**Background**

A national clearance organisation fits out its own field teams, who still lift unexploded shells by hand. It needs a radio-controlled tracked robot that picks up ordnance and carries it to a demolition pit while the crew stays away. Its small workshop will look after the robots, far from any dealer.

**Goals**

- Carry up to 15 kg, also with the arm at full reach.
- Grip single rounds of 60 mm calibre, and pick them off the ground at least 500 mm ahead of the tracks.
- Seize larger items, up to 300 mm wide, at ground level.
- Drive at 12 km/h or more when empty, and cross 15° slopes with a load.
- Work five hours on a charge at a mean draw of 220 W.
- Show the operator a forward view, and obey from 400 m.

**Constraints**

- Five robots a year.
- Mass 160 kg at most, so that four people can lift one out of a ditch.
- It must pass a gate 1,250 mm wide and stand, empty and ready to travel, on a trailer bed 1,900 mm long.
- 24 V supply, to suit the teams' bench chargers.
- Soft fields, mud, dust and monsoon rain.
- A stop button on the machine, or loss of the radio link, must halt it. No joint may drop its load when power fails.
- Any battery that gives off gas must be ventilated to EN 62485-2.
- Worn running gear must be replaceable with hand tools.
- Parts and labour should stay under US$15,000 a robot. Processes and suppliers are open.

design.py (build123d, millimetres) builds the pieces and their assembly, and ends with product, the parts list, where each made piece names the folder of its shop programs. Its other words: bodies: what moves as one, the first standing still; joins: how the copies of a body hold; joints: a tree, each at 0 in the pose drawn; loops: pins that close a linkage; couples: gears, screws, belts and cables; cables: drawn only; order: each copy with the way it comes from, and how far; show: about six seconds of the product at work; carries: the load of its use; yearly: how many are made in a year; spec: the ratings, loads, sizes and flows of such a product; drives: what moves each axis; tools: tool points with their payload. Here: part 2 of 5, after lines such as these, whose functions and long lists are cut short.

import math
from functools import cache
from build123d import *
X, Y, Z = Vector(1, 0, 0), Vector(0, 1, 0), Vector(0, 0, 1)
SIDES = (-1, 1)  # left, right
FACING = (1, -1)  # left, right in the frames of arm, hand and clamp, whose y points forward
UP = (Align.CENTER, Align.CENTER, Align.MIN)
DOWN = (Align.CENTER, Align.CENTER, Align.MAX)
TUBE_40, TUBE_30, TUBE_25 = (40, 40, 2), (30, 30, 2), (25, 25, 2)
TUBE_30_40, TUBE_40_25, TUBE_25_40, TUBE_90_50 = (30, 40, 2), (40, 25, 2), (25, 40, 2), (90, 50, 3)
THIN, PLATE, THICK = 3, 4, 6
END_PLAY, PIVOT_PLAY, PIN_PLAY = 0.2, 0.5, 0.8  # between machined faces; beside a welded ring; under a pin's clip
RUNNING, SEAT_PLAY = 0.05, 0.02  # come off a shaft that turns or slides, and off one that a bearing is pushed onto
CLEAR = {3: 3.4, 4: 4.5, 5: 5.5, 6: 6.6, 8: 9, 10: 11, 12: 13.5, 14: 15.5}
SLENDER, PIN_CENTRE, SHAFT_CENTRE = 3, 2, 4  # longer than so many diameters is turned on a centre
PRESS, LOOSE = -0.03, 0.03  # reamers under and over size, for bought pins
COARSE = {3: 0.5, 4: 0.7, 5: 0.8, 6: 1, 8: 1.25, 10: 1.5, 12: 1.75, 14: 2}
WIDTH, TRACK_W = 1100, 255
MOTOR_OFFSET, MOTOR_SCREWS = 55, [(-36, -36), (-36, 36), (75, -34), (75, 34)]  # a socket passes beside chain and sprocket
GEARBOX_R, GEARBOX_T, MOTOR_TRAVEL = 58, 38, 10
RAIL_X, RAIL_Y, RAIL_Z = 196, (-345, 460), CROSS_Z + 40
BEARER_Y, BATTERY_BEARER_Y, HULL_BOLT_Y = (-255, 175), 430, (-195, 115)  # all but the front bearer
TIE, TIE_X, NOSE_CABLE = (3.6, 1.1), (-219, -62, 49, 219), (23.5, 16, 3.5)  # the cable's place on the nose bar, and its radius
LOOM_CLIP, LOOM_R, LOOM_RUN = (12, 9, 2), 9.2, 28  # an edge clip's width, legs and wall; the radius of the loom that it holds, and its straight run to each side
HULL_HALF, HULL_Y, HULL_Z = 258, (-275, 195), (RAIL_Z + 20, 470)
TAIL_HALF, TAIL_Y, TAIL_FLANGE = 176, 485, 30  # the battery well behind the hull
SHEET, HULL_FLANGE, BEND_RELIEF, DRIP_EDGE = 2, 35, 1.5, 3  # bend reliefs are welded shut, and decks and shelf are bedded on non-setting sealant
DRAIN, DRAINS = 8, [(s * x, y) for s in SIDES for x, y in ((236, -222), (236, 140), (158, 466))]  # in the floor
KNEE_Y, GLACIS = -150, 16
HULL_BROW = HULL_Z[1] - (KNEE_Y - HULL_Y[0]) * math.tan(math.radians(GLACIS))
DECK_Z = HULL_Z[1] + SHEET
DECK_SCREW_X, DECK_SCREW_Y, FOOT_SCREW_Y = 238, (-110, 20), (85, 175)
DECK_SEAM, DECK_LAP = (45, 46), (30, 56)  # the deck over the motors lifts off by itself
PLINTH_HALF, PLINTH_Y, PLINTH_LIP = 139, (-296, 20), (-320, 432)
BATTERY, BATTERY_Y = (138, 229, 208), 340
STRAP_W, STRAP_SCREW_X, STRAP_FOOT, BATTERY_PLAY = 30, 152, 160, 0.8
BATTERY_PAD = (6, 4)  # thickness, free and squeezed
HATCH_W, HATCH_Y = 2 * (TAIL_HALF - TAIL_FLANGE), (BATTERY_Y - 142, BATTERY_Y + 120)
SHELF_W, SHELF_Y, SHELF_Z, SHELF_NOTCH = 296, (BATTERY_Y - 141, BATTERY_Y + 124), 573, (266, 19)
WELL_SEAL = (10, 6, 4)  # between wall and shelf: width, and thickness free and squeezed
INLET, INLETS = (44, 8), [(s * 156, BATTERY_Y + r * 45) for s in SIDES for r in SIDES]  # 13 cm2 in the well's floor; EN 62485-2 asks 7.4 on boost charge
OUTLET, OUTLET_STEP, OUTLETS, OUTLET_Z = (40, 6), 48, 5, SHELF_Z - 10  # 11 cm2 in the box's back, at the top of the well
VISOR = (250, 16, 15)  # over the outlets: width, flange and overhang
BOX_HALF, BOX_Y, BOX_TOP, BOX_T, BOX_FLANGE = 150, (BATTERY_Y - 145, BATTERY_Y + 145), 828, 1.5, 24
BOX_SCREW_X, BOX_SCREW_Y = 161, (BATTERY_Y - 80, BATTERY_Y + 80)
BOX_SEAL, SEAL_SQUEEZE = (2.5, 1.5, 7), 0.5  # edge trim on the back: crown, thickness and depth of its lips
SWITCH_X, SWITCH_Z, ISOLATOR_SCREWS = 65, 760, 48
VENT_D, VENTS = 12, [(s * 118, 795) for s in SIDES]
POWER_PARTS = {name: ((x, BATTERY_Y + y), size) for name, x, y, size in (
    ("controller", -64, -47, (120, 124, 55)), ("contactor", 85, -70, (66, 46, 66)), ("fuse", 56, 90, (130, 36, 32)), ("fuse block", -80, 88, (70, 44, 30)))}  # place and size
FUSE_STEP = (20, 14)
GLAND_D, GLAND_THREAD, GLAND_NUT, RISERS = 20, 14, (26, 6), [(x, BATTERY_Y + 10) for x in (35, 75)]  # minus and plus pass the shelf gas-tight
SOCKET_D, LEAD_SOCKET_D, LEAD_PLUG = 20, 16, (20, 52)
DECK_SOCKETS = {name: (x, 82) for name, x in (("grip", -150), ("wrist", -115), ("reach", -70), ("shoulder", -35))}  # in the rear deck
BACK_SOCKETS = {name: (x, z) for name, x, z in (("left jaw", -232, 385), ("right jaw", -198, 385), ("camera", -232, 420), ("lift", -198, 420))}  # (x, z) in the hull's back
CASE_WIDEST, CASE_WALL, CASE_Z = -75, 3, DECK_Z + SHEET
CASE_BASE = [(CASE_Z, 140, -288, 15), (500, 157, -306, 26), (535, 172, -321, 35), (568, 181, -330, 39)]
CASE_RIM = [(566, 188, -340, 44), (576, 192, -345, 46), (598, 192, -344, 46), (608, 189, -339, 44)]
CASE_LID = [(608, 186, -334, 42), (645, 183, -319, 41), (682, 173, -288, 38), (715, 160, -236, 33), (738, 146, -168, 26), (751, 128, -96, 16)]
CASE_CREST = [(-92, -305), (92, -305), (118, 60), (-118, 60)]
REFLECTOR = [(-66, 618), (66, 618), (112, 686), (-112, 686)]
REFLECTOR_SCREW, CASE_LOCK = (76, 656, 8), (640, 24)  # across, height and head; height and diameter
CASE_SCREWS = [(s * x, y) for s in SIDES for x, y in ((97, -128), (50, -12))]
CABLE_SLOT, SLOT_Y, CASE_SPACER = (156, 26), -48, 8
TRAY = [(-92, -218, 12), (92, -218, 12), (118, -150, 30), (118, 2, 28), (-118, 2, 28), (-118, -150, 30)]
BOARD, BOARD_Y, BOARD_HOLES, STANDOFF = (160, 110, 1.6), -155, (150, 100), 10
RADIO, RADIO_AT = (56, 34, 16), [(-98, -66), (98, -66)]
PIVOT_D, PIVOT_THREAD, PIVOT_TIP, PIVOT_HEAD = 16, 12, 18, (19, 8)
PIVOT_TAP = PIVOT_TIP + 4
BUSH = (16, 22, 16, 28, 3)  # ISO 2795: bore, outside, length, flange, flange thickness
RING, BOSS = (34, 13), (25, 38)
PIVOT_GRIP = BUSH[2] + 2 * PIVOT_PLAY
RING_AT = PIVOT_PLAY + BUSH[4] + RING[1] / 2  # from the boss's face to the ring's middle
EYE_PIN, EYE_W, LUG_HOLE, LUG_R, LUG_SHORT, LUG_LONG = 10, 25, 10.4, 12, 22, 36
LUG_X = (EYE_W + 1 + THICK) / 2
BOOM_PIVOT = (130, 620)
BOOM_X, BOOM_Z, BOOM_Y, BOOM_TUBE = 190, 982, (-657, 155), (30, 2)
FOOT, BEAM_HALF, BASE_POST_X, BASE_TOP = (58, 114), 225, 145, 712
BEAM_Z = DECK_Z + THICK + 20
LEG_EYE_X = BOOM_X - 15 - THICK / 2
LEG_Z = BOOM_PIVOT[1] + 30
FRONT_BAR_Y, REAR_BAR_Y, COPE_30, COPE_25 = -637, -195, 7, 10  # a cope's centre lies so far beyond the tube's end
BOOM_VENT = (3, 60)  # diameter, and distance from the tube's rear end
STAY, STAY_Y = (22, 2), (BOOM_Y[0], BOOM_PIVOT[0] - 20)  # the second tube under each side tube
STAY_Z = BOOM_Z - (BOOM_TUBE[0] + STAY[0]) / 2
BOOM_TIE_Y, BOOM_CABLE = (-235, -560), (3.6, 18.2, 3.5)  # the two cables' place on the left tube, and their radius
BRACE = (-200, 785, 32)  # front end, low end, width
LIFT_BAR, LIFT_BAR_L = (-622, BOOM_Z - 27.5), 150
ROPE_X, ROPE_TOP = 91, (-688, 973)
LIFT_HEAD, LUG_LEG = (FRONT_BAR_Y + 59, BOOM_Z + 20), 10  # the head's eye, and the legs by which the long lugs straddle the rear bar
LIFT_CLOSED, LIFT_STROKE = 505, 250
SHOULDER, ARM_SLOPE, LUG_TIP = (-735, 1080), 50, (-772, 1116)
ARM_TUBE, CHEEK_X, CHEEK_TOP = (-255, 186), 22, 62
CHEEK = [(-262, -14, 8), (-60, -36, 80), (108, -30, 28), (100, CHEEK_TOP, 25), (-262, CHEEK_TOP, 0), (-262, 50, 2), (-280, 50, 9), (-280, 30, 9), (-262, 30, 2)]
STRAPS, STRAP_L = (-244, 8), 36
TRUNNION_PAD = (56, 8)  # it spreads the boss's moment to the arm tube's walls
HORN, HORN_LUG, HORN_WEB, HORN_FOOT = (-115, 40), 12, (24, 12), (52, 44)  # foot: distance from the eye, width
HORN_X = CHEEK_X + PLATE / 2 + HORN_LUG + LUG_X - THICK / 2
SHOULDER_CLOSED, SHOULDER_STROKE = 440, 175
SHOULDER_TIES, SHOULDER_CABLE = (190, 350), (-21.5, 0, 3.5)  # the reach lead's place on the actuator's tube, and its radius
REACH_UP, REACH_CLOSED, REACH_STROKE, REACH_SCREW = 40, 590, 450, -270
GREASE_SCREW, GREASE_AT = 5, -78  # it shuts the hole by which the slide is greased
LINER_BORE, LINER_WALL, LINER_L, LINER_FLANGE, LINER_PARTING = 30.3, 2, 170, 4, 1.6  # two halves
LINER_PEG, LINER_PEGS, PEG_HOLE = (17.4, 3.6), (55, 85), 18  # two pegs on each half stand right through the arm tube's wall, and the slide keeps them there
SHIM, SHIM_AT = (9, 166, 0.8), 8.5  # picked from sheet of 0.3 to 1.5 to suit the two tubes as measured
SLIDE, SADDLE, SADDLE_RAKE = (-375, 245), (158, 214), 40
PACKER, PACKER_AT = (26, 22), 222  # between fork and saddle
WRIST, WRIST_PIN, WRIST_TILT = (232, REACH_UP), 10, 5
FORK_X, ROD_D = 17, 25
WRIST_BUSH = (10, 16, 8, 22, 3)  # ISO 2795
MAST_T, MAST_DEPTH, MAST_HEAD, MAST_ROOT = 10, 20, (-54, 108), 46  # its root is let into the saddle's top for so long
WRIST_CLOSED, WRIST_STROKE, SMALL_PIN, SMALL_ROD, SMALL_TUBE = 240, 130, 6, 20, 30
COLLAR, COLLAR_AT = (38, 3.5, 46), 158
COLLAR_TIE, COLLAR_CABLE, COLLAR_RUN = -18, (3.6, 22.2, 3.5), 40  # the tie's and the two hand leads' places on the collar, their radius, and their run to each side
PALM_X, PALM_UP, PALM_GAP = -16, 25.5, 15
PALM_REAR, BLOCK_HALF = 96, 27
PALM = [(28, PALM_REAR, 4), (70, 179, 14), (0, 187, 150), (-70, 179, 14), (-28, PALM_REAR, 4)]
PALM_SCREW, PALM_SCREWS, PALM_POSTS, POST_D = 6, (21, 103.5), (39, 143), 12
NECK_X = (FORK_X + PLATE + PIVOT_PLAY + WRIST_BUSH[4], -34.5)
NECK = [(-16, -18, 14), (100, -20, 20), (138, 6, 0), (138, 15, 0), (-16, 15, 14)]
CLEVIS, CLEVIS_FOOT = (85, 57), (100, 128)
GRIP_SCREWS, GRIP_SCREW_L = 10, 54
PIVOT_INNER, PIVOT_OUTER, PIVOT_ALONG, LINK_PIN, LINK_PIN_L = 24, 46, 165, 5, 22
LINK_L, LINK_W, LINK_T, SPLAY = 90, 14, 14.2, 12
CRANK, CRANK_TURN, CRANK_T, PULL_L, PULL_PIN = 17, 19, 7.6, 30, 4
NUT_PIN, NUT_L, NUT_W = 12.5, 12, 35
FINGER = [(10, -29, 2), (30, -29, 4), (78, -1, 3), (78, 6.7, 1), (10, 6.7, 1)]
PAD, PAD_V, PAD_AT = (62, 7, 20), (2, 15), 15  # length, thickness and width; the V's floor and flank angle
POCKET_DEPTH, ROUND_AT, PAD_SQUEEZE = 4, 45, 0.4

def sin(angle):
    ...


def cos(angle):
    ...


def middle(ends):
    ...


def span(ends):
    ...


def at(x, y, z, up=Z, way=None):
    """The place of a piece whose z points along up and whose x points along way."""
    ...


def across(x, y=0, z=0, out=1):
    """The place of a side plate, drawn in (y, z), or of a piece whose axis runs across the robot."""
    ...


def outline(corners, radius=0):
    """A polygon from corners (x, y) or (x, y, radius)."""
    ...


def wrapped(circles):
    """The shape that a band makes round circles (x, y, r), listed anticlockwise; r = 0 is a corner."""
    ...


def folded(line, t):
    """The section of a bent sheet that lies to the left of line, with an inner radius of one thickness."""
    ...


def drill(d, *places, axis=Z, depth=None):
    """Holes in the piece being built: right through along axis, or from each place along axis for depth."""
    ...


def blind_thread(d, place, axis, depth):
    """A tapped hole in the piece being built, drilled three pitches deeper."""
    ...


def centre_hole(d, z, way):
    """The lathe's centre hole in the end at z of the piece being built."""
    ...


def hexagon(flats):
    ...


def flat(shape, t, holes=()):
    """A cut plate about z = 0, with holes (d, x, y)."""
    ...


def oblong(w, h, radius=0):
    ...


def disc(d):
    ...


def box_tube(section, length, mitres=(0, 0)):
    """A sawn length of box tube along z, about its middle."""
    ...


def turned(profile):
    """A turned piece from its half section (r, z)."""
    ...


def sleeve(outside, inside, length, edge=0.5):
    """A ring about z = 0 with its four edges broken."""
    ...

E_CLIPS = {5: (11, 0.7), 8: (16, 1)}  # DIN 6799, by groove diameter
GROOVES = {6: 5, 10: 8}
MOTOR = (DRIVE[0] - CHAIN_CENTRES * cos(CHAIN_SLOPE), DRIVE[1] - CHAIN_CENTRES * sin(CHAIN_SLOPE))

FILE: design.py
def tie_round(circles, head):
    with BuildPart(mode=Mode.PRIVATE) as tie:
        extrude(wrapped([(x, y, r + TIE[1]) for x, y, r in circles]), TIE[0] / 2, both=True)
        with Locations((0, head - 3, 0)):
            Box(7, 5, 6)  # ratchet head
        extrude(wrapped(circles), TIE[0], both=True, mode=Mode.SUBTRACT)
    return tie.part


def make_cable_tie():
    return tie_round([(-16, 16, 4), (-16, -16, 4), (16, -16, 4), NOSE_CABLE, (16, 16, 4)], -20)


def make_boom_tie():
    x, y, r = BOOM_CABLE
    tube, stay = (0, 0, BOOM_TUBE[0] / 2), (0, STAY_Z - BOOM_Z, STAY[0] / 2)
    return tie_round([stay, tube, (x, y, r), (-x, y, r), tube], stay[1] - stay[2])


def make_shoulder_tie():
    r = ARM_TUBE_D / 2
    return tie_round([(0, 0, r), (4.5, r + 1, 2), (-4.5, r + 1, 2), SHOULDER_CABLE], -r)


def make_collar_tie():
    x, y, r = COLLAR_CABLE
    return tie_round([(0, 0, COLLAR[0] / 2), (x, y, r), (-x, y, r)], -COLLAR[0] / 2)


LOOM_UP = LOOM_CLIP[2] + TIE[1] / 2 + LOOM_R


def make_loom_clip(run):
    """It bites on a gusset's edge, at y = 0, and its tie keeps the front loom away from chain and track."""
    wide, legs, wall = LOOM_CLIP
    with BuildPart() as clip:
        with Locations((0, (wall - legs) / 2, 0)):
            Box(wide, legs + wall, PLATE + 2 * wall)
        Box(wide, legs, PLATE, align=(Align.CENTER, Align.MAX, Align.CENTER), mode=Mode.SUBTRACT)
        with Locations(at(0, LOOM_UP, 0, run)):
            Cylinder(LOOM_R + TIE[1], TIE[0])
        drill(2 * LOOM_R, (0, LOOM_UP), axis=run)
    return clip.part


# ---------------------------------------------------------------- hull
HULL_IN, FLOOR_Z = HULL_HALF - THIN, HULL_Z[0] + SHEET
BATTERY_TOP = FLOOR_Z + BATTERY[2]
CLINCH_HOLE = 8.7
BOX_SCREWS, BOX_FOOT = [(s * BOX_SCREW_X, y) for s in SIDES for y in BOX_SCREW_Y], DECK_Z + THIN
POWER_SCREWS = [(x + s * (size[0] / 2 + 7), y) for (x, y), size in POWER_PARTS.values() for s in SIDES]


def cut_cable_slot(z, more=0):
    """The way from the top case into the hull, in the piece being built; the case's plastic edge is the narrowest."""
    extrude(Pos(0, SLOT_Y, z) * oblong(CABLE_SLOT[0] + more, CABLE_SLOT[1] + more, 8), 10, both=True, mode=Mode.SUBTRACT)


def cut_strap_notch():
    """The way up for the battery strap's feet, in the piece being built."""
    extrude(Pos(0, BATTERY_Y, HULL_Z[1]) * oblong(2 * STRAP_FOOT + 4, STRAP_W + 4, 3), 2 * SHEET, both=True, mode=Mode.SUBTRACT)


def cut_to_tail(half):
    """Narrows the piece being built behind the hull."""
    for s in SIDES:
        extrude(outline([(s * half, HULL_Y[1]), (s * WIDTH, HULL_Y[1]), (s * WIDTH, 2 * TAIL_Y), (s * half, 2 * TAIL_Y)]), DECK_Z + 1, dir=Z, mode=Mode.SUBTRACT)


def make_hull_tub():
    with BuildPart() as tub:
        extrude(Plane.YZ * folded([(HULL_Y[0], HULL_BROW), (HULL_Y[0], HULL_Z[0]), (TAIL_Y, HULL_Z[0]), (TAIL_Y, HULL_Z[1])], SHEET), HULL_IN, both=True)
        cut_to_tail(TAIL_HALF - SHEET)
        drill(CLEAR[10], *[(s * RAIL_X, y) for s in SIDES for y in HULL_BOLT_Y])
        drill(CLINCH_HOLE, *[(s * STRAP_SCREW_X, BATTERY_Y) for s in SIDES])
        drill(DRAIN, *DRAINS)
        with BuildSketch(Plane.XY.offset(HULL_Z[0])):
            with Locations(*INLETS):
                SlotOverall(*INLET, rotation=90)
        extrude(amount=SHEET, mode=Mode.SUBTRACT)
    return tub.part


def make_right_hull_side():
    bend, flange = HULL_Z[1] - 2 * THIN, (KNEE_Y + 4, HULL_Y[1] - SHEET - BEND_RELIEF)
    rear, front = flange[1] + BEND_RELIEF, flange[0] - BEND_RELIEF
    web = [(HULL_Y[0], HULL_Z[0]), (HULL_Y[1], HULL_Z[0]), (HULL_Y[1], HULL_Z[1]), (rear, HULL_Z[1]), (rear, bend), (front, bend), (front, HULL_Z[1]), (KNEE_Y, HULL_Z[1], SHEET), (HULL_Y[0], HULL_BROW)]
    with BuildPart() as side:
        extrude(Plane.XZ.offset(-flange[0]) * folded([(HULL_HALF, bend - 10), (HULL_HALF, HULL_Z[1]), (HULL_HALF - HULL_FLANGE, HULL_Z[1])], THIN), span(flange), dir=Y)
        extrude(Plane.YZ.offset(HULL_IN) * outline(web), THIN, dir=X)
        with BuildSketch(Plane.YZ.offset(HULL_IN)):  # the motor slides in slots, which its face covers, to tension its chain
            with Locations(MOTOR):
                SlotCenterToCenter(MOTOR_TRAVEL, 32)
                with Locations(*MOTOR_SCREWS):
                    SlotCenterToCenter(MOTOR_TRAVEL, CLEAR[8])
        extrude(amount=THIN, mode=Mode.SUBTRACT)
        drill(CLINCH_HOLE, *[(DECK_SCREW_X, y) for y in DECK_SCREW_Y + FOOT_SCREW_Y])
    return side.part


def make_left_hull_side():
    with BuildPart() as side:
        mirror(make_right_hull_side(), Plane.YZ)
    return side.part


def make_right_tail_side():
    bend = HULL_Z[1] - 2 * SHEET
    with BuildPart() as side:
        extrude(Plane.XZ.offset(-HULL_Y[1]) * folded([(TAIL_HALF, HULL_Z[0]), (TAIL_HALF, HULL_Z[1]), (TAIL_HALF - TAIL_FLANGE, HULL_Z[1])], SHEET), TAIL_Y - HULL_Y[1], dir=Y)
        with Locations((0, TAIL_Y, bend)):
            Box(WIDTH, 2 * SHEET + 0.4, 10, align=UP, mode=Mode.SUBTRACT)  # clears the tub's back, to which it is welded
        drill(CLINCH_HOLE, *[(BOX_SCREW_X, y) for y in BOX_SCREW_Y])
        cut_strap_notch()
    return side.part


def make_left_tail_side():
    with BuildPart() as side:
        mirror(make_right_tail_side(), Plane.YZ)
    return side.part


def hull_back():
    """Closes the hull on the left of the battery well, seen from the front."""
    return outline([(-HULL_IN, FLOOR_Z), (SHEET - TAIL_HALF, FLOOR_Z), (SHEET - TAIL_HALF, HULL_Z[1]), (-HULL_IN, HULL_Z[1])])


def make_left_hull_back():
    return flat(hull_back(), SHEET, [(LEAD_SOCKET_D + 0.3, *p) for p in BACK_SOCKETS.values()])


def make_right_hull_back():
    return flat(hull_back(), SHEET)


def make_deck():
    with BuildPart() as deck:
        extrude(Plane.YZ * folded([(HULL_Y[0] - DRIP_EDGE * cos(GLACIS), HULL_BROW - DRIP_EDGE * sin(GLACIS)), (KNEE_Y, HULL_Z[1]), (DECK_SEAM[0], HULL_Z[1])], SHEET), HULL_HALF, both=True)
        drill(CLEAR[6], *[(s * DECK_SCREW_X, y) for s in SIDES for y in DECK_SCREW_Y])
        drill(CLINCH_HOLE, *CASE_SCREWS)
        cut_cable_slot(DECK_Z, 4)
    return deck.part


def make_rear_deck():
    ends = (DECK_SEAM[1], TAIL_Y)
    with BuildPart() as deck:
        extrude(Pos(0, middle(ends), HULL_Z[1]) * oblong(2 * HULL_HALF, span(ends)), SHEET, dir=Z)
        cut_to_tail(TAIL_HALF)
        extrude(Pos(0, middle(HATCH_Y), HULL_Z[1]) * oblong(HATCH_W, span(HATCH_Y), 4), 10, both=True, mode=Mode.SUBTRACT)
        cut_strap_notch()
        drill(CLEAR[6], *[(s * DECK_SCREW_X, y) for s in SIDES for y in FOOT_SCREW_Y], *BOX_SCREWS)
        drill(LEAD_SOCKET_D + 0.3, *DECK_SOCKETS.values())
    return deck.part


def make_deck_lap():
    return flat(oblong(2 * (HULL_HALF - HULL_FLANGE) - 1, span(DECK_LAP), 1), SHEET)


def make_plinth():
    with BuildPart() as plinth:
        extrude(Plane.YZ * folded([PLINTH_LIP, (PLINTH_Y[0], DECK_Z), (PLINTH_Y[1], DECK_Z)], SHEET), PLINTH_HALF, both=True)
        drill(CLEAR[6], *CASE_SCREWS)
        cut_cable_slot(DECK_Z, 4)
    return plinth.part


def make_plinth_cheek():
    def on_glacis(y):
        return y, HULL_Z[1] - (KNEE_Y - y) * math.tan(math.radians(GLACIS)) + SHEET / cos(GLACIS)

    return flat(outline([(PLINTH_LIP[0] + 1, PLINTH_LIP[1]), (HULL_Y[0] - DRIP_EDGE - 2, PLINTH_LIP[1]), on_glacis(HULL_Y[0] - DRIP_EDGE - 2), on_glacis(KNEE_Y - 15), (KNEE_Y - 15, DECK_Z), (PLINTH_Y[0] + 1, DECK_Z, 3)]), SHEET)


def make_battery():
    with BuildPart() as battery:
        extrude(oblong(*BATTERY[:2], 4), BATTERY[2])
        fillet(battery.edges().group_by(Axis.Z)[-1], 3)
        with Locations(*[(0, s * 85, BATTERY[2]) for s in SIDES]):
            Cylinder(9, 8, align=UP)  # terminals
    return battery.part


def make_battery_strap():
    leg, foot, top = BATTERY[0] + BATTERY_PLAY, STRAP_FOOT, BATTERY[2] + BATTERY_PAD[1]
    with BuildPart() as strap:
        extrude(Plane.XZ * folded([(-foot, 0), (-leg, 0), (-leg, top), (leg, top), (leg, 0), (foot, 0)], SHEET), STRAP_W / 2, both=True)
        drill(CLEAR[6], *[(s * STRAP_SCREW_X, 0) for s in SIDES])
    return strap.part


def make_battery_pad():
    return flat(oblong(2 * BATTERY[0] - 16, STRAP_W), BATTERY_PAD[0])


def make_battery_cleat():
    with BuildPart() as cleat:
        extrude(Plane.YZ * folded([(0, 25), (0, 0), (22, 0)], SHEET), BATTERY[0] - 10, both=True)
    return cleat.part


def under_shelf(inset, radius):
    """The inside of the shelf above the deck, so much further in."""
    x, top = SHELF_W / 2 - THIN - inset, SHELF_Z - THIN - inset
    return [(x, DECK_Z), (x, top, radius), (-x, top, radius), (-x, DECK_Z)]


def make_well_wall():
    """It is welded tight from the front to the floor and both tail sides, stops the batteries, and reaches through the hatch to the shelf's seal."""
    wide, neck, flange = TAIL_HALF - SHEET, HATCH_W / 2 - 0.2, HULL_Z[1] - SHEET
    right = [(wide, FLOOR_Z), (wide, flange, SHEET), (neck, flange), (neck, DECK_Z)]
    return flat(outline([*right, *under_shelf(WELL_SEAL[2], THIN), *[(-x, *rest) for x, *rest in right[::-1]]]), SHEET)


def make_well_seal():
    wide, free, _ = WELL_SEAL
    with BuildPart() as seal:
        extrude(outline(under_shelf(0, THIN)), wide / 2, both=True)
        extrude(outline(under_shelf(free, 0)), wide / 2, both=True, mode=Mode.SUBTRACT)
    return seal.part


def make_power_shelf():
    """It roofs the battery well, carries the box's back with all that is wired, and shares the hood's four screws; the cables rise in its notch, ahead of the well."""
    half, edge = SHELF_W / 2, BOX_HALF + BOX_FLANGE
    with BuildPart() as shelf:
        extrude(Plane.XZ.offset(-SHELF_Y[0]) * folded([(edge, BOX_FOOT), (half, BOX_FOOT), (half, SHELF_Z), (-half, SHELF_Z), (-half, BOX_FOOT), (-edge, BOX_FOOT)], THIN), span(SHELF_Y), dir=Y)
        extrude(Pos(0, SHELF_Y[0], SHELF_Z) * oblong(SHELF_NOTCH[0], 2 * SHELF_NOTCH[1], 5), 10, both=True, mode=Mode.SUBTRACT)
        drill(CLEAR[6], *BOX_SCREWS)
        drill(CLINCH_HOLE, *POWER_SCREWS)
        drill(GLAND_D + 0.3, *RISERS)
    return shelf.part


def footed_box(size, screw):
    """A unit's case on a foot with two screw holes."""
    with BuildPart(mode=Mode.PRIVATE) as unit:
        extrude(oblong(*size[:2], 3), size[2])
        extrude(oblong(size[0] + 26, min(size[1], 30), 3), 3)
        drill(CLEAR[screw], *[(s * (size[0] / 2 + 7), 0) for s in SIDES])
    return unit.part


def make_traction_controller():
    size = POWER_PARTS["controller"][1]
    with BuildPart() as controller:
        add(footed_box(size, 6))
        with Locations((0, 0, size[2])):
            with GridLocations(10, 0, 11, 1):
                Box(6, size[1], 18, align=DOWN, mode=Mode.SUBTRACT)  # cooling fins
        with Locations((0, size[1] / 2, 8)):
            Box(110, 14, 14, align=(Align.CENTER, Align.MIN, Align.MIN))  # terminal strip
    return controller.part


def make_power_unit(name):
    size = POWER_PARTS[name][1]
    with BuildPart() as unit:
        add(footed_box(size, 6))
        with Locations(*[(s * size[0] / 4, 0, size[2]) for s in SIDES]):
            Cylinder(4, 14, align=UP)  # studs
    return unit.part


def make_fuse_block():
    size = POWER_PARTS["fuse block"][1]
    with BuildPart() as block:
        add(footed_box(size, 6))
        with Locations((0, 0, size[2])):
            with GridLocations(FUSE_STEP[0], 0, 3, 1):
                Box(5, 19, 12, align=UP)  # blade fuses
            with GridLocations(FUSE_STEP[0], 2 * FUSE_STEP[1], 3, 2):
                Cylinder(2.5, 14, align=UP)
    return block.part


def make_box_half():
    """Two halves and the front make a hood, which overhangs the back and has no wire on it."""
    with BuildPart() as half:
        extrude(Plane.XZ * folded([(BOX_HALF + BOX_FLANGE, BOX_FOOT + BOX_T), (BOX_HALF, BOX_FOOT + BOX_T), (BOX_HALF, BOX_TOP), (0, BOX_TOP)], BOX_T), span(BOX_Y) / 2 - BOX_T, both=True)
        drill(CLEAR[6], *[(BOX_SCREW_X, y - BATTERY_Y) for y in BOX_SCREW_Y])
    return half.part


def make_box_front():
    return flat(outline([(-BOX_HALF, DECK_Z), (BOX_HALF, DECK_Z), (BOX_HALF, BOX_TOP, 2 * BOX_T), (-BOX_HALF, BOX_TOP, 2 * BOX_T)]), BOX_T)


def seal_line(grow):
    """The back's edge above the shelf, so much further out."""
    inset = BOX_T + BOX_SEAL[0] - SEAL_SQUEEZE - grow
    x, top = BOX_HALF - inset, BOX_TOP - inset
    return [(x, SHELF_Z), (x, top, 2), (-x, top, 2), (-x, SHELF_Z)]


def make_box_back():
    half = SHELF_W / 2
    with BuildPart() as back:
        extrude(outline([(-half, DECK_Z), (half, DECK_Z), (half, SHELF_Z), *seal_line(0), (-half, SHELF_Z)]), SHEET / 2, both=True)
        drill(22.3, *[(s * SWITCH_X, SWITCH_Z) for s in SIDES])
        drill(SOCKET_D + 0.3, (0, SWITCH_Z))
        drill(CLEAR[5], *[(-SWITCH_X + s * ISOLATOR_SCREWS / 2, SWITCH_Z) for s in SIDES])
        drill(VENT_D + 0.3, *VENTS)
        with BuildSketch():
            with Locations((0, OUTLET_Z)):
                with GridLocations(OUTLET_STEP, 0, OUTLETS, 1):
                    SlotOverall(*OUTLET)
        extrude(amount=SHEET, both=True, mode=Mode.SUBTRACT)
    return back.part


def make_outlet_visor():
    """It keeps rain out of the well's outlets, and is open below and at both ends."""
    wide, flange, overhang = VISOR
    with BuildPart() as visor:
        extrude(Plane.YZ * folded([(0, flange), (0, 0), (overhang, -overhang)], SHEET), wide / 2, both=True)
    return visor.part


def make_box_seal():
    crown, lip, deep = BOX_SEAL
    with BuildPart() as seal:
        extrude(outline(seal_line(crown)), SHEET / 2 + lip, both=True)
        extrude(outline(seal_line(0)), SHEET / 2, both=True, mode=Mode.SUBTRACT)
        extrude(outline(seal_line(-deep)), SHEET / 2 + lip, both=True, mode=Mode.SUBTRACT)
    return seal.part


def make_stop_button():
    return turned([(0, -14), (11, -14), (11, 0), (14.75, 0), (14.75, 11), (10, 11), (10, 20), (20, 20), (20, 36, 8), (0, 39)])


def make_stop_contacts():
    with BuildPart() as block:
        Cylinder(14.5, 14, align=DOWN)
        with Locations((0, 0, -14)):
            Box(30, 40, 30, align=DOWN)
        drill(22, (0, 0), axis=-Z, depth=14)
    return block.part


def make_charge_socket():
    r = SOCKET_D / 2
    with BuildPart() as socket:
        revolve(Plane.XZ * outline([(0, -8.5), (r, -8.5), (r, -2.5), (12, -2.5), (12, 0), (r, 0), (r, 13), (0, 13)]), Axis.Z)
        with Locations(*[(s * 5.5, 0, -8.5) for s in SIDES]):
            Cylinder(1.5, 5, align=DOWN)  # solder cups
        drill(2.5, *[(s * 5.5, 0, 3) for s in SIDES], depth=10)
    return socket.part


def make_isolator():
    with BuildPart() as isolator:
        extrude(wrapped([(-ISOLATOR_SCREWS / 2, 0, 8), (0, 0, 22), (ISOLATOR_SCREWS / 2, 0, 8), (0, 0, 22)]), -12)
        Cylinder(19, 40, align=DOWN)
        Cylinder(11, 14, align=UP)
        Box(20, 6, 40, align=UP)  # key
        with Locations(*[(s * 10, 0, -40) for s in SIDES]):
            Cylinder(4, 14, align=DOWN)
        drill(5, *[(s * ISOLATOR_SCREWS / 2, 0) for s in SIDES])
    return isolator.part


# ---------------------------------------------------------------- top case and what it holds
def case_body(rows, grow=0, floor=0, roof=0):
    """A smooth body through egg-shaped sections, round in front and full behind."""
    wires = []
    for k, (z, half, front, rear) in enumerate(rows):
        z += floor * (k == 0) + roof * (k == len(rows) - 1)
        x, nose, tail = half + grow, front - grow, rear + grow
        right = [(0, tail), (0.8 * x, tail), (x, tail - 0.2 * (tail - CASE_WIDEST)), (x, CASE_WIDEST)], [(x, CASE_WIDEST), (x, CASE_WIDEST + 0.6 * (nose - CASE_WIDEST)), (0.6 * x, nose), (0, nose)]
        wires.append(Wire([Edge.make_bezier(*[(s * u, v, z) for u, v in curve[::s]]) for s in (1, -1) for curve in right[::s]]))
    return Solid.make_loft(wires)


CASE_CATCHES = [(CASE_LID[0][2] + 14, 1), (CASE_LID[0][3] - 14, -1)]  # the catch's edge, and the way into the case
CASE_SEAM = CASE_LID[0][0]


def make_case_base():
    with BuildPart() as base:
        add(case_body(CASE_BASE))
        add(case_body(CASE_RIM))
        add(case_body(CASE_BASE, -CASE_WALL, CASE_WALL, 2), mode=Mode.SUBTRACT)
        add(case_body([(CASE_BASE[-1][0] + 1, *CASE_LID[0][1:]), CASE_LID[0]], -CASE_WALL, roof=1), mode=Mode.SUBTRACT)
        for y, way in CASE_CATCHES:
            with Locations((0, y - 7 * way, CASE_SEAM - 14)):
                Box(30, 14, 6)
        with Locations(*[across(s * 55, CASE_RIM[1][3], CASE_SEAM - 10) for s in SIDES]):
            Cylinder(6, 50)  # hinge knuckles
        drill(CLEAR[6], *CASE_SCREWS)
        cut_cable_slot(CASE_Z)
    return base.part


def reflector_window():
    with BuildPart(mode=Mode.PRIVATE) as window:
        extrude(Plane.XZ.offset(150) * outline(REFLECTOR, 6), 250, dir=-Y)
    return window.part


def make_case_lid():
    with BuildPart() as crest:
        add(case_body(CASE_LID, 4, roof=4))
        extrude(Plane.XY.offset(REFLECTOR[2][1] + 2) * outline(CASE_CREST), 100, dir=Z, mode=Mode.INTERSECT)
    with BuildPart() as lid:
        add(case_body(CASE_LID))
        add(crest.part)
        add(case_body([(z - CASE_WALL * (k > 2), *row) for k, (z, *row) in enumerate(CASE_LID)], -CASE_WALL, -1), mode=Mode.SUBTRACT)
        add(reflector_window(), mode=Mode.SUBTRACT)
        for y, way in CASE_CATCHES:
            hook = [(-12, 7), (-12, 1), (0.2, 1), (0.2, -17.1), (-0.6, -17.1), (0.6, -22), (2.4, -22), (2.4, 7)]
            extrude(Plane.YZ * outline([(y + way * u, CASE_SEAM + v) for u, v in hook]), 12, both=True)
    return lid.part


def make_case_reflector():
    with BuildPart() as reflector:
        add(case_body(CASE_LID, 2))
        add(reflector_window(), mode=Mode.INTERSECT)
        add(case_body(CASE_LID, -2, -1), mode=Mode.SUBTRACT)
        with Locations(LOCK_AT):
            Cylinder(CASE_LOCK[1] / 2, 14, mode=Mode.SUBTRACT)
        with Locations(*REFLECTOR_SCREWS):
            Cylinder(REFLECTOR_SCREW[2] / 2, 4, mode=Mode.SUBTRACT)
    return reflector.part


def on_reflector(x, z):
    """The place on the reflector's face at (x, z), with its z pointing out."""
    where, normal = min(case_body(CASE_LID, 2).find_intersection_points(Axis((x, -WIDTH, z), Y)), key=lambda hit: hit[0].Y)
    return at(*where, normal * -math.copysign(1, normal.Y), Z.cross(normal))


LOCK_AT, REFLECTOR_SCREWS = on_reflector(0, CASE_LOCK[0]), [on_reflector(s * REFLECTOR_SCREW[0], REFLECTOR_SCREW[1]) for s in SIDES]


def make_case_lock():
    r = CASE_LOCK[1] / 2
    with BuildPart() as lock:
        revolve(Plane.XZ * outline([(0, -3), (r, -3), (r, 2.5, 1), (r - 4, 2.5), (r - 4, 1.5), (0, 1.5)]), Axis.Z)
        Box(2, 9, 4, mode=Mode.SUBTRACT)  # keyhole
    return lock.part


def make_reflector_screw():
    r = REFLECTOR_SCREW[2] / 2
    with BuildPart() as screw:
        revolve(Plane.XZ * outline([(0, -2), (r, -2), (r, 0.6, 1), (0, 0.6)]), Axis.Z)
        with PolarLocations(0, 2, angular_range=180):
            Box(4.5, 0.9, 2, mode=Mode.SUBTRACT)
    return screw.part


BOARD_SCREWS = [(s * BOARD_HOLES[0] / 2, BOARD_Y + r * BOARD_HOLES[1] / 2) for s in SIDES for r in SIDES]
RADIO_SCREWS = [(x, y + s * (RADIO[0] / 2 + 7)) for x, y in RADIO_AT for s in SIDES]


def make_board_tray():
    with BuildPart() as tray:
        extrude(outline(TRAY), THIN / 2, both=True)
        drill(CLEAR[6], *CASE_SCREWS)
        drill(3, *BOARD_SCREWS, *RADIO_SCREWS)
        cut_cable_slot(0, 2)
    return tray.part


def make_controller_board():
    with BuildPart() as board:
        extrude(oblong(*BOARD[:2]), BOARD[2], dir=Z)
        drill(3.2, *[(x, y - BOARD_Y) for x, y in BOARD_SCREWS])
    return board.part


def make_radio():
    with BuildPart() as radio:
        add(footed_box(RADIO, 3))
        with Locations((15, 0, RADIO[2])):
            Cylinder(4, 14, align=UP)
            Cone(3.5, 2.5, 130, align=UP)  # aerial
    return radio.part


# ---------------------------------------------------------------- pivots, pins and actuators
WRIST_ENDS = [x + s * (WRIST_BUSH[2] - WRIST_BUSH[4] - PLATE / 2) for s, x in zip(FACING, NECK_X)]  # of the two bushes
EYE_GRIP, WRIST_GRIP, CLEVIS_GRIP = 2 * LUG_X + THICK, -span(WRIST_ENDS), SMALL_ROD + 1 + 2 * THIN
HORN_SPAN = (CHEEK_X - PLATE / 2, HORN_X + LUG_X + 2 + THICK / 2)  # its outer lug leaves room for the pin's clip
PIN_TAIL, HORN_TAIL, SMALL_HOLE = 2, EYE_W + HORN_LUG, SMALL_PIN + 0.2
RELIEF = (9.4, 4)  # DIN 76 undercut for M12: diameter and width


def make_pivot_boss():
    with BuildPart() as boss:
        Cylinder(BOSS[0] / 2, BOSS[1], align=DOWN)
        chamfer(boss.edges().filter_by(GeomType.CIRCLE), 0.5)
        blind_thread(PIVOT_THREAD, (0, 0), -Z, PIVOT_TAP)
    return boss.part


def make_pivot_ring():
    return sleeve(RING[0], BUSH[1], RING[1])

def make_pivot_screw():
    """Its shoulder stands on z = 0, the thread lies below and the hexagon head above."""
    r, major, tip, start, (relief, wide) = (PIVOT_D - RUNNING) / 2, PIVOT_THREAD / 2, PIVOT_TIP, 0.7 * COARSE[PIVOT_THREAD], RELIEF
    half = [(0, -tip), (major - start, -tip), (major, start - tip), (major, -wide), (relief / 2, -wide), (relief / 2, 0), (r - 0.3, 0), (r, 0.3), (r, PIVOT_GRIP), (0, PIVOT_GRIP)]
    with BuildPart() as screw:
        revolve(Plane.XZ * outline(half), Axis.Z)
        extrude(Plane.XY.offset(PIVOT_GRIP) * hexagon(PIVOT_HEAD[0]), PIVOT_HEAD[1])
    return screw.part


def pin_profile(d, grip, tail):
    """A headed pin with a groove for a DIN 6799 clip; the head lies below z = 0."""
    r, groove = (d - RUNNING) / 2, GROOVES[d]
    start = grip + PIN_PLAY
    end = start + E_CLIPS[groove][1] + 0.1
    return [(0, -3), (d / 2 + 2.5, -3), (d / 2 + 2.5, 0), (r, 0), (r, start), (groove / 2, start), (groove / 2, end), (r, end), (r, end + tail - 0.5), (r - 0.5, end + tail), (0, end + tail)]


def headed_pin(d, grip, tail=PIN_TAIL):
    half = pin_profile(d, grip, tail)
    with BuildPart(mode=Mode.PRIVATE) as pin:
        revolve(Plane.XZ * outline(half), Axis.Z)
        if grip + tail > SLENDER * d:
            centre_hole(PIN_CENTRE, half[-1][1], -1)
    return pin.part


def make_eye_pin():
    return headed_pin(EYE_PIN, EYE_GRIP)


def make_horn_pin():
    return headed_pin(EYE_PIN, THICK, HORN_TAIL)


def make_wrist_pin():
    return headed_pin(WRIST_PIN, WRIST_GRIP)


def make_clevis_pin():
    return headed_pin(SMALL_PIN, CLEVIS_GRIP)


def make_mast_pin():
    return headed_pin(SMALL_PIN, SMALL_ROD)


def add_rear_eye(wide, hole, reach):
    """Adds an actuator's rear eye, with its pin along x, to the piece being built."""
    r = wide / 2 - 1
    extrude(Plane.YZ * wrapped([(0, 0, r), (r, reach, 0), (-r, reach, 0)]), wide / 2, both=True)
    drill(hole, (0, 0), axis=X)


SHOULDER_NECK, REACH_NECK, ARM_TUBE_D, LIFT_CASE = 112, 148, 36, 66
WORM = (12, 48)  # the motor's axis in a right-angle actuator
SHOULDER_CAP, REACH_CAP = (SHOULDER_CLOSED - 42, 14), (REACH_CLOSED - 67, 40)  # start and length
REACH_FOOT, REACH_SEAT, DRIVE_NUT = WRIST[0] - REACH_CLOSED, REACH_CAP[0] + 34, 13  # seat: where the drive nut ends its stroke, inside the cap
LIFT_CAP, WRIST_CAP = (LIFT_CLOSED - 28, 12), (WRIST_CLOSED - 20, 7)


def make_worm_drive(neck, eye):
    """Gear housing and motor of a right-angle actuator; it hangs on a rear eye, or on two screws in its neck."""
    with BuildPart() as drive:
        extrude(Plane.XY.offset(18) * oblong(46, 46, 9), 56)
        extrude(Plane.XY.offset(74) * oblong(39.6, 38, 8), neck - 74)
        with Locations(across(22, *WORM, -1)):
            Cylinder(23, 38, align=UP)  # worm housing
        revolve(across(-12, *WORM, -1) * (Plane.XZ * outline([(0, 0), (23, 0), (28, 8), (28, 86), (26.5, 86), (26.5, 87), (28, 87), (28, 93, 3), (9, 93), (8, 96), (0, 96)])), Axis((0, *WORM), X))
        with Locations(*[across(-105, WORM[0] + s * 19, WORM[1], -1) for s in SIDES]):
            Cylinder(3, 2, align=UP)  # heads of the motor's tie bolts
        if eye:
            add_rear_eye(EYE_W, EYE_PIN + 0.2, 19)
        else:
            drill(ROD_D + 5.2, (0, 0, REACH_SEAT - REACH_STROKE - DRIVE_NUT), depth=neck)
            for s in SIDES:
                drill(10, (s * 19.8, 0, REACH_SCREW - REACH_FOOT), axis=X * -s, depth=16)
    return drive.part


def make_actuator_tube(start, end, d, bore, rib):
    with BuildPart() as tube:
        with BuildSketch(Plane.XY.offset(start)):
            Circle(d / 2)
            if rib:
                RectangleRounded(13, d / 2 + rib, 2, align=(Align.CENTER, Align.MIN))  # channel for the end switches
            Circle(bore / 2, mode=Mode.SUBTRACT)
        extrude(amount=end - start)
    return tube.part


def make_actuator_cap(cap, d, rod, seat=None):
    start, length = cap
    with BuildPart() as end:
        add(turned([(rod / 2 + 0.1, start), (d / 2, start), (d / 2, start + length, 2), (rod / 2 + 0.1, start + length)]))
        if seat:
            drill(rod + 5.2, (0, 0, start), depth=seat - start)
    return end.part


def make_actuator_rod(closed, seat, stroke, d, hole, slot=0):
    """The push rod about its eye, with the drive nut on its inner end."""
    nut = seat - stroke - closed
    with BuildPart() as rod:
        revolve(Plane.XZ * outline([(0, nut - DRIVE_NUT), (d / 2 + 2.5, nut - DRIVE_NUT), (d / 2 + 2.5, nut), (d / 2, nut), (d / 2, 9), (d / 2 - 2, 11), (0, 11)]), Axis.Z)
        drill(hole, (0, 0), axis=X)
        if slot:
            Box(slot, 2 * d, 30, mode=Mode.SUBTRACT)
    return rod.part


def make_lift_actuator():
    motor, top = 52, LIFT_CASE + 93
    with BuildPart() as housing:
        for z, length, r in ((LIFT_CASE, 34, 35), (LIFT_CASE + 34, 3, 36.5), (LIFT_CASE + 37, 36, 35), (LIFT_CASE + 73, 6, 37), (LIFT_CASE + 79, 14, 34)):
            extrude(Plane.XY.offset(z) * wrapped([(0, 0, r - 5), (0, motor, r)]), length, dir=Z)  # gear case, with its seams
        revolve(Pos(0, motor) * (Plane.XZ * outline([(0, top), (30, top), (30, 296, 3), (9, 296), (8, 298), (0, 298)])), Axis((0, motor, 0), Z))
        with BuildSketch(Plane.XY.offset(top)):
            RectangleRounded(46, 42, 14)
            with Locations(*[(s * 8, 21) for s in SIDES]):
                Circle(2, mode=Mode.SUBTRACT)
        extrude(amount=sum(LIFT_CAP) - top)
        with Locations(across(0, 0, top + 22)):
            Cylinder(4, 29, align=UP)  # side screw
            Cylinder(7, 25, align=UP)
        add_rear_eye(EYE_W, EYE_PIN + 0.2, LIFT_CASE + 1)
        drill(ROD_D + 5.2, (0, 0, LIFT_CAP[0] - LIFT_STROKE - DRIVE_NUT), depth=LIFT_STROKE + DRIVE_NUT)
        drill(ROD_D + 0.2, (0, 0, LIFT_CAP[0]), depth=LIFT_CAP[1])
    return housing.part


def make_wrist_actuator():
    motor = 36
    with BuildPart() as housing:
        for z, length, groove in ((15, 8, 0), (23, 1, 0.8), (24, 20, 0)):  # gear case, with the seam of its lid
            extrude(Plane.XY.offset(z) * wrapped([(0, 0, 18 - groove), (0, motor, 21 - groove)]), length, dir=Z)
        fillet(housing.edges().group_by(Axis.Z)[0], 2.5)
        with Locations((0, motor + 15, 15)):
            Cylinder(2.8, 2, align=DOWN)  # the lid's screw
        extrude(Pos(0, motor + 15, 13) * hexagon(2.5), 1.5, dir=Z, mode=Mode.SUBTRACT)
        with Locations((0, motor, 44)):
            Cylinder(20, 8, align=UP)
            Cylinder(18.5, 64, align=UP)
        with Locations((0, 0, 44)):
            Cylinder(SMALL_TUBE / 2, WRIST_CAP[0] - 44, align=UP)
        add_rear_eye(SMALL_ROD, SMALL_PIN + 0.4, 16)
        drill(SMALL_ROD + 5.2, (0, 0, WRIST_CAP[0] - WRIST_STROKE - DRIVE_NUT), depth=WRIST_STROKE + DRIVE_NUT)
    return housing.part


def make_cable_collar():
    d, wall, length = COLLAR
    with BuildPart() as collar:
        add(sleeve(d, d - 2 * wall, length, 0))
        drill(3, (0, 0), axis=X, depth=d)
    return collar.part


# ---------------------------------------------------------------- boom
BASE_POST_L = BASE_TOP - BEAM_Z - 20
BOOM_BOSS_FACE = LEG_EYE_X - RING_AT
LEG_L, FRONT_BAR_L, REAR_BAR_L = BOOM_Z - COPE_30 - LEG_Z, 2 * (BOOM_X - COPE_30), 2 * (BOOM_X - COPE_25)
PIVOT_IN_POST = BOOM_PIVOT[1] - BASE_TOP + BASE_POST_L / 2
FOOT_X = HULL_HALF - FOOT[0] / 2
BASE_GUSSET_EDGE = [(BEAM_HALF - BASE_POST_X - 15, 10), (10, 66)]


def make_boom_foot():
    return flat(oblong(*FOOT, 5), THICK, [(CLEAR[6], DECK_SCREW_X - FOOT_X, y - BOOM_PIVOT[0]) for y in FOOT_SCREW_Y])


def make_base_beam():
    return box_tube(TUBE_40, 2 * BEAM_HALF)


def make_base_post():
    with BuildPart() as post:
        add(box_tube(TUBE_30_40, BASE_POST_L))
        drill(BOSS[0], (0, 0, PIVOT_IN_POST), axis=X)
    return post.part


def make_post_cap():
    return flat(oblong(*TUBE_30_40[:2], 4), THIN)


def make_base_gusset():
    low, high = BASE_GUSSET_EDGE
    return flat(outline([(8, 0), (low[0], 0), low, high, (0, high[1]), (0, 8)]), PLATE)


def vented_tube(d, wall, length):
    with BuildPart(mode=Mode.PRIVATE) as tube:
        add(sleeve(d, d - 2 * wall, length, 0))
        drill(BOOM_VENT[0], (0, 0, length / 2 - BOOM_VENT[1]), axis=Y, depth=d)
    return tube.part


def make_boom_tube():
    return vented_tube(*BOOM_TUBE, span(BOOM_Y))


def make_boom_stay():
    return vented_tube(*STAY, span(STAY_Y))


def make_tube_cap():
    return flat(disc(BOOM_TUBE[0]), THIN)


def make_stay_cap():
    return flat(disc(STAY[0]), THIN)


def coped(section, length, beyond, ends):
    """Box tube whose ends are hollowed to sit on a boom tube."""
    with BuildPart(mode=Mode.PRIVATE) as tube:
        add(box_tube(section, length))
        drill(BOOM_TUBE[0], *[(0, 0, end * (length / 2 + beyond)) for end in ends], axis=Y)
    return tube.part


def make_boom_leg():
    return coped(TUBE_30_40, LEG_L, COPE_30, (1,))


def make_front_bar():
    return coped(TUBE_30, FRONT_BAR_L, COPE_30, SIDES)


def make_rear_bar():
    return coped(TUBE_25_40, REAR_BAR_L, COPE_25, SIDES)


def make_lift_bar():
    return box_tube(TUBE_25, LIFT_BAR_L)


def make_lift_lug():
    """It hooks over the front bar, and stands on the lift bar."""
    (y, z), top, back = LIFT_HEAD, BOOM_Z + 15, FRONT_BAR_Y + 15
    corners = [(back, BOOM_Z - 15), (back + 12, BOOM_Z - 15), (back + 20, z - LUG_R, 4), (y + LUG_R, z - LUG_R, LUG_R - 1), (y + LUG_R, z + LUG_R, LUG_R - 1), (back - 6, z + LUG_R, 20), (back - 26, top + 6), (back - 26, top), (back, top)]
    return flat(outline(corners), THICK, [(LUG_HOLE, y, z)])


def make_long_lug():
    """It straddles the rear bar, and is welded to its top and both sides; x points up from the hole."""
    high, wide = TUBE_25_40[0], TUBE_25_40[1] + 0.4
    foot, leg = -LUG_LONG - high + 3, wide / 2 + LUG_LEG
    with BuildPart() as lug:
        with BuildSketch():
            add(wrapped([(foot, -leg, 0), (-LUG_LONG - 2, -leg, 0), (0, 0, LUG_R), (-LUG_LONG - 2, leg, 0), (foot, leg, 0)]))
            with Locations((-LUG_LONG - high, 0)):
                RectangleRounded(2 * high, wide, 3, mode=Mode.SUBTRACT)
        extrude(amount=THICK / 2, both=True)
        drill(LUG_HOLE, (0, 0))
    return lug.part


def make_leg_eye():
    return flat(wrapped([(0, 0, 27), (14, 95, 0), (-14, 95, 0)]), THICK, [(RING[0] + 0.2, 0, 0)])


def make_boom_brace():
    front, low, wide = BRACE
    under, leg = STAY_Z - STAY[0] / 2, STAY_Y[1]
    slope = math.degrees(math.atan2(under - low, leg - front))
    return flat(outline([(front, under), (leg, low), (leg, low + wide / cos(slope)), (front + wide / sin(slope), under)]), THICK)


def make_shoulder_lug():
    top, face = BOOM_Z + 15, FRONT_BAR_Y - 15
    corners = [(FRONT_BAR_Y + 13, top), (-704, 1100, 30), (*LUG_TIP, 4), (-763, 1064, 20), (-668, top - 27, 4), (face, top - 27), (face, top)]
    return flat(outline(corners), THICK, [(RING[0] + 0.2, *SHOULDER)])


def make_rope_lug():
    top, face = BOOM_Z + 15, FRONT_BAR_Y - 15
    corners = [(face, top - 26), (face, top), (FRONT_BAR_Y + 8, top), (FRONT_BAR_Y + 8, top + 10, 3), (-692, top + 8, 8), (-708, top - 43, 10), (-676, top - 43, 6)]
    return flat(outline(corners), THICK, [(LUG_HOLE, *ROPE_TOP)])


# ---------------------------------------------------------------- arm and slide
ARM_HOLES = [(d, along - middle(ARM_TUBE)) for d, along in ((GREASE_SCREW + 3, GREASE_AT), *[(PEG_HOLE, along) for along in LINER_PEGS])]
SADDLE_UP = TUBE_90_50[0] / 2 - TUBE_90_50[2] - 15
SADDLE_TOP = SADDLE_UP + TUBE_90_50[0] / 2
SADDLE_HEAD = [along - TUBE_90_50[0] / 2 * math.tan(math.radians(SADDLE_RAKE)) for along in SADDLE]


def make_arm_tube():
    with BuildPart() as tube:
        add(box_tube(TUBE_40, span(ARM_TUBE)))
        for d, z in ARM_HOLES:
            drill(d, (0, 0, z), axis=X)
    return tube.part


def make_arm_cheek():
    with BuildPart() as plate:
        extrude(outline(CHEEK), PLATE / 2, both=True)
        drill(BOSS[0] + 0.2, (0, 0))
        drill(CLEAR[10], (REACH_SCREW, REACH_UP))
        drill(PEG_HOLE + 2, *[(along, 0) for along in LINER_PEGS])
        drill(GREASE_SCREW, (GREASE_AT, 0))
    return plate.part


def make_trunnion_pad():
    return flat(disc(TRUNNION_PAD[0]), TRUNNION_PAD[1], [(BOSS[0] + 0.2, 0, 0)])


def make_horn_lug():
    """It lies on the left cheek, and leads the shoulder actuator's force down to the arm tube."""
    reach, wide = HORN_FOOT
    return flat(outline([(-LUG_SHORT, -LUG_R), (reach, -wide / 2, 5), (reach, wide / 2, 5), (-LUG_SHORT, LUG_R)]), HORN_LUG, [(EYE_PIN + 0.2, 0, 0)])


def make_arm_strap():
    return flat(oblong(2 * CHEEK_X + PLATE, STRAP_L, 2), PLATE)


def make_horn_web():
    return flat(oblong(span(HORN_SPAN), HORN_WEB[0], 3), HORN_WEB[1])


LINER_OUT = LINER_BORE / 2 + LINER_WALL


def make_liner():
    """One of two like halves, parted across the corners so widely that each goes in off centre, until its pegs drop into their holes."""
    with BuildPart() as liner:
        extrude(oblong(2 * LINER_OUT, 2 * LINER_OUT, 2.5), -LINER_L)
        chamfer(liner.edges().group_by(Axis.Z)[0], 0.8)
        extrude(oblong(40, 40, 4), LINER_FLANGE)
        extrude(oblong(LINER_BORE, LINER_BORE, 3), LINER_L, both=True, mode=Mode.SUBTRACT)
        with Locations(*[across(LINER_OUT, 0, along - ARM_TUBE[1]) for along in LINER_PEGS]):
            Cylinder(LINER_PEG[0] / 2, LINER_PEG[1], align=UP)
        chamfer(liner.edges().group_by(Axis.X)[-1], 0.5)
        split(bisect_by=Plane((LINER_PARTING, LINER_PARTING, 0), z_dir=(1, 1, 0)))
    return liner.part


def make_liner_shim():
    """Two lie on each face, and leave room for the tube's seam and the pegs between them."""
    return flat(oblong(*SHIM[:2], 1), SHIM[2], [(PEG_HOLE, -SHIM_AT, along - ARM_TUBE[1] + SHIM[1] / 2) for along in LINER_PEGS])


def make_slide_tube():
    return box_tube(TUBE_30, span(SLIDE))


def mast_slot():
    """The outline of the slot for the mast's root, on the saddle's top; it is open behind."""
    ends = (SADDLE_HEAD[0] - 10, SADDLE_HEAD[0] + MAST_ROOT + 4)
    return across(TUBE_90_50[0] / 2, PALM_X, middle(ends) - middle(SADDLE)) * oblong(MAST_T + END_PLAY, span(ends), 3.5)


def make_saddle():
    with BuildPart() as saddle:
        add(box_tube(TUBE_90_50, span(SADDLE), (-SADDLE_RAKE, -SADDLE_RAKE)))
        extrude(mast_slot(), 2 * TUBE_90_50[2], dir=-X, mode=Mode.SUBTRACT)
    return saddle.part


def make_packer():
    return flat(oblong(*PACKER, 2), THIN)


def make_mast():
    """It keeps its full depth into the saddle, and tapers only along the two welds of its root."""
    along, up = MAST_HEAD
    low, end = CHEEK_TOP + PLATE + 1, SADDLE_HEAD[0] + MAST_ROOT
    high = low + MAST_DEPTH
    corners = [(end, low), (end, SADDLE_TOP + 4, 2), (SADDLE_HEAD[0], high, 20), (along + 12, high, 6), (along + 9, up + 8, 7), (along - 9, up + 8, 7), (along - 9, low, 10)]
    return flat(outline(corners), MAST_T, [(SMALL_HOLE, *MAST_HEAD)])


def make_wrist_fork():
    return flat(wrapped([(WRIST[0] - 24, -11, 0), (SLIDE[1] - 2, -11, 0), (*WRIST, 15), (WRIST[0] - 24, 14, 0)]), PLATE, [(WRIST_PIN, *WRIST)])


def make_rod_block():
    """Centres the reach rod in the fork and covers its end."""
    with BuildPart() as block:
        extrude(Plane.YZ * outline([(-22, -17, 4), (18, -17, 6), (18, 17, 0), (-22, 17, 0)]), FORK_X - PLATE / 2 - 0.2, both=True)
        with BuildSketch(Plane.XY.offset(16)):
            with Locations((0, -2)):
                RectangleRounded(38, 42, 15)
        extrude(amount=14)
        fillet(block.edges().group_by(Axis.Z)[-1], 9)
        drill(ROD_D + 0.4, (0, 12, 0), axis=-Y, depth=40)
        drill(WRIST_PIN + 0.4, (0, 0), axis=X)
    return block.part


SPACER_D, SPACER_ENDS = 16, (NECK_X[1] + PLATE / 2 + WRIST_BUSH[4] + PIVOT_PLAY, -FORK_X - PLATE / 2)


def make_wrist_spacer():
    return sleeve(SPACER_D, WRIST_PIN + 0.2, span(SPACER_ENDS))


# ---------------------------------------------------------------- hand
PLATE_UP = (PALM_GAP + THIN) / 2
PALM_TOP = PALM_UP + PALM_GAP / 2 + THIN
PALM_FIXINGS = [(s * x, y) for x, y in (PALM_SCREWS, PALM_POSTS) for s in FACING]
PALM_PINS = [(s * x, PIVOT_ALONG) for s in FACING for x in (PIVOT_INNER, PIVOT_OUTER)]
CRANK_EYE = (-CRANK * sin(CRANK_TURN), CRANK * cos(CRANK_TURN))
PIVOT_STEP = PIVOT_OUTER - PIVOT_INNER
KNUCKLE = (PIVOT_INNER + LINK_L * sin(SPLAY), PIVOT_ALONG + LINK_L * cos(SPLAY))
CRANK_AT = (PIVOT_INNER - CRANK * cos(SPLAY - CRANK_TURN), PIVOT_ALONG + CRANK * sin(SPLAY - CRANK_TURN))
NUT_AT = CRANK_AT[1] - math.sqrt(PULL_L**2 - (NUT_PIN - CRANK_AT[0]) ** 2)
PAD_FACE = FINGER[-1][1] + THIN
ROUND_D = 2 * ((KNUCKLE[0] - PAD_FACE - PAD_V[0]) * cos(PAD_V[1]) + PAD_SQUEEZE)


def make_neck_cheek():
    return flat(outline(NECK), PLATE, [(WRIST_BUSH[1], 0, 0)])


def make_palm_plate():
    with BuildPart() as plate:
        extrude(outline(PALM), THIN / 2, both=True)
        drill(LINK_PIN + 0.1, *PALM_PINS)
        drill(CLEAR[PALM_SCREW], *PALM_FIXINGS)
    return plate.part


def make_back_plate():
    wing = NECK_X[0] + PLATE / 2 - PALM_X + 2
    with BuildPart() as plate:
        extrude(outline([(wing, PALM_REAR, 3), (wing, 127, 10), *PALM[1:]]), THIN / 2, both=True)
        drill(LINK_PIN + PRESS, *PALM_PINS)
        drill(POST_D + 0.2, *PALM_FIXINGS[2:])
    return plate.part


def make_palm_block():
    with BuildPart() as block:
        Box(2 * BLOCK_HALF, PALM_GAP, PALM_GAP)
        drill(CLEAR[8], (0, 0), axis=Y)
        drill(CLEAR[4], *[(s * GRIP_SCREWS, 0) for s in SIDES], axis=Y)
        drill(PALM_SCREW, *[(s * PALM_SCREWS[0], 0) for s in SIDES])
    return block.part


def make_palm_post():
    return sleeve(POST_D, PALM_SCREW, PALM_GAP + THIN, 0)


def make_clevis_lug():
    shape = wrapped([(CLEVIS_FOOT[0], PALM_TOP, 0), (CLEVIS_FOOT[1], PALM_TOP, 0), (CLEVIS_FOOT[1], PALM_TOP + 12, 0), (*CLEVIS, 9)])
    return flat(shape, THIN, [(SMALL_HOLE, *CLEVIS)])


def make_clevis_web():
    return flat(oblong(SMALL_ROD + 1, 12), THIN)


def make_grip_motor():
    """A gearmotor with an offset output; z points along its screw from the mounting face."""
    motor = (-PALM_X, PALM_UP)
    with BuildPart() as case:
        extrude(wrapped([(0, 0, 15.5), (*motor, 19)]), 16, dir=-Z)
        with Locations((*motor, -16)):
            Cylinder(18, 43, align=DOWN)
        fillet(case.edges().group_by(Axis.Z)[0], 2)
        drill(8.1, (0, 0), axis=-Z, depth=13)
        drill(13.1, (0, 0, -4), axis=-Z, depth=5.1)
        drill(4, *[(s * GRIP_SCREWS, 0) for s in SIDES], axis=-Z, depth=8)
    return case.part
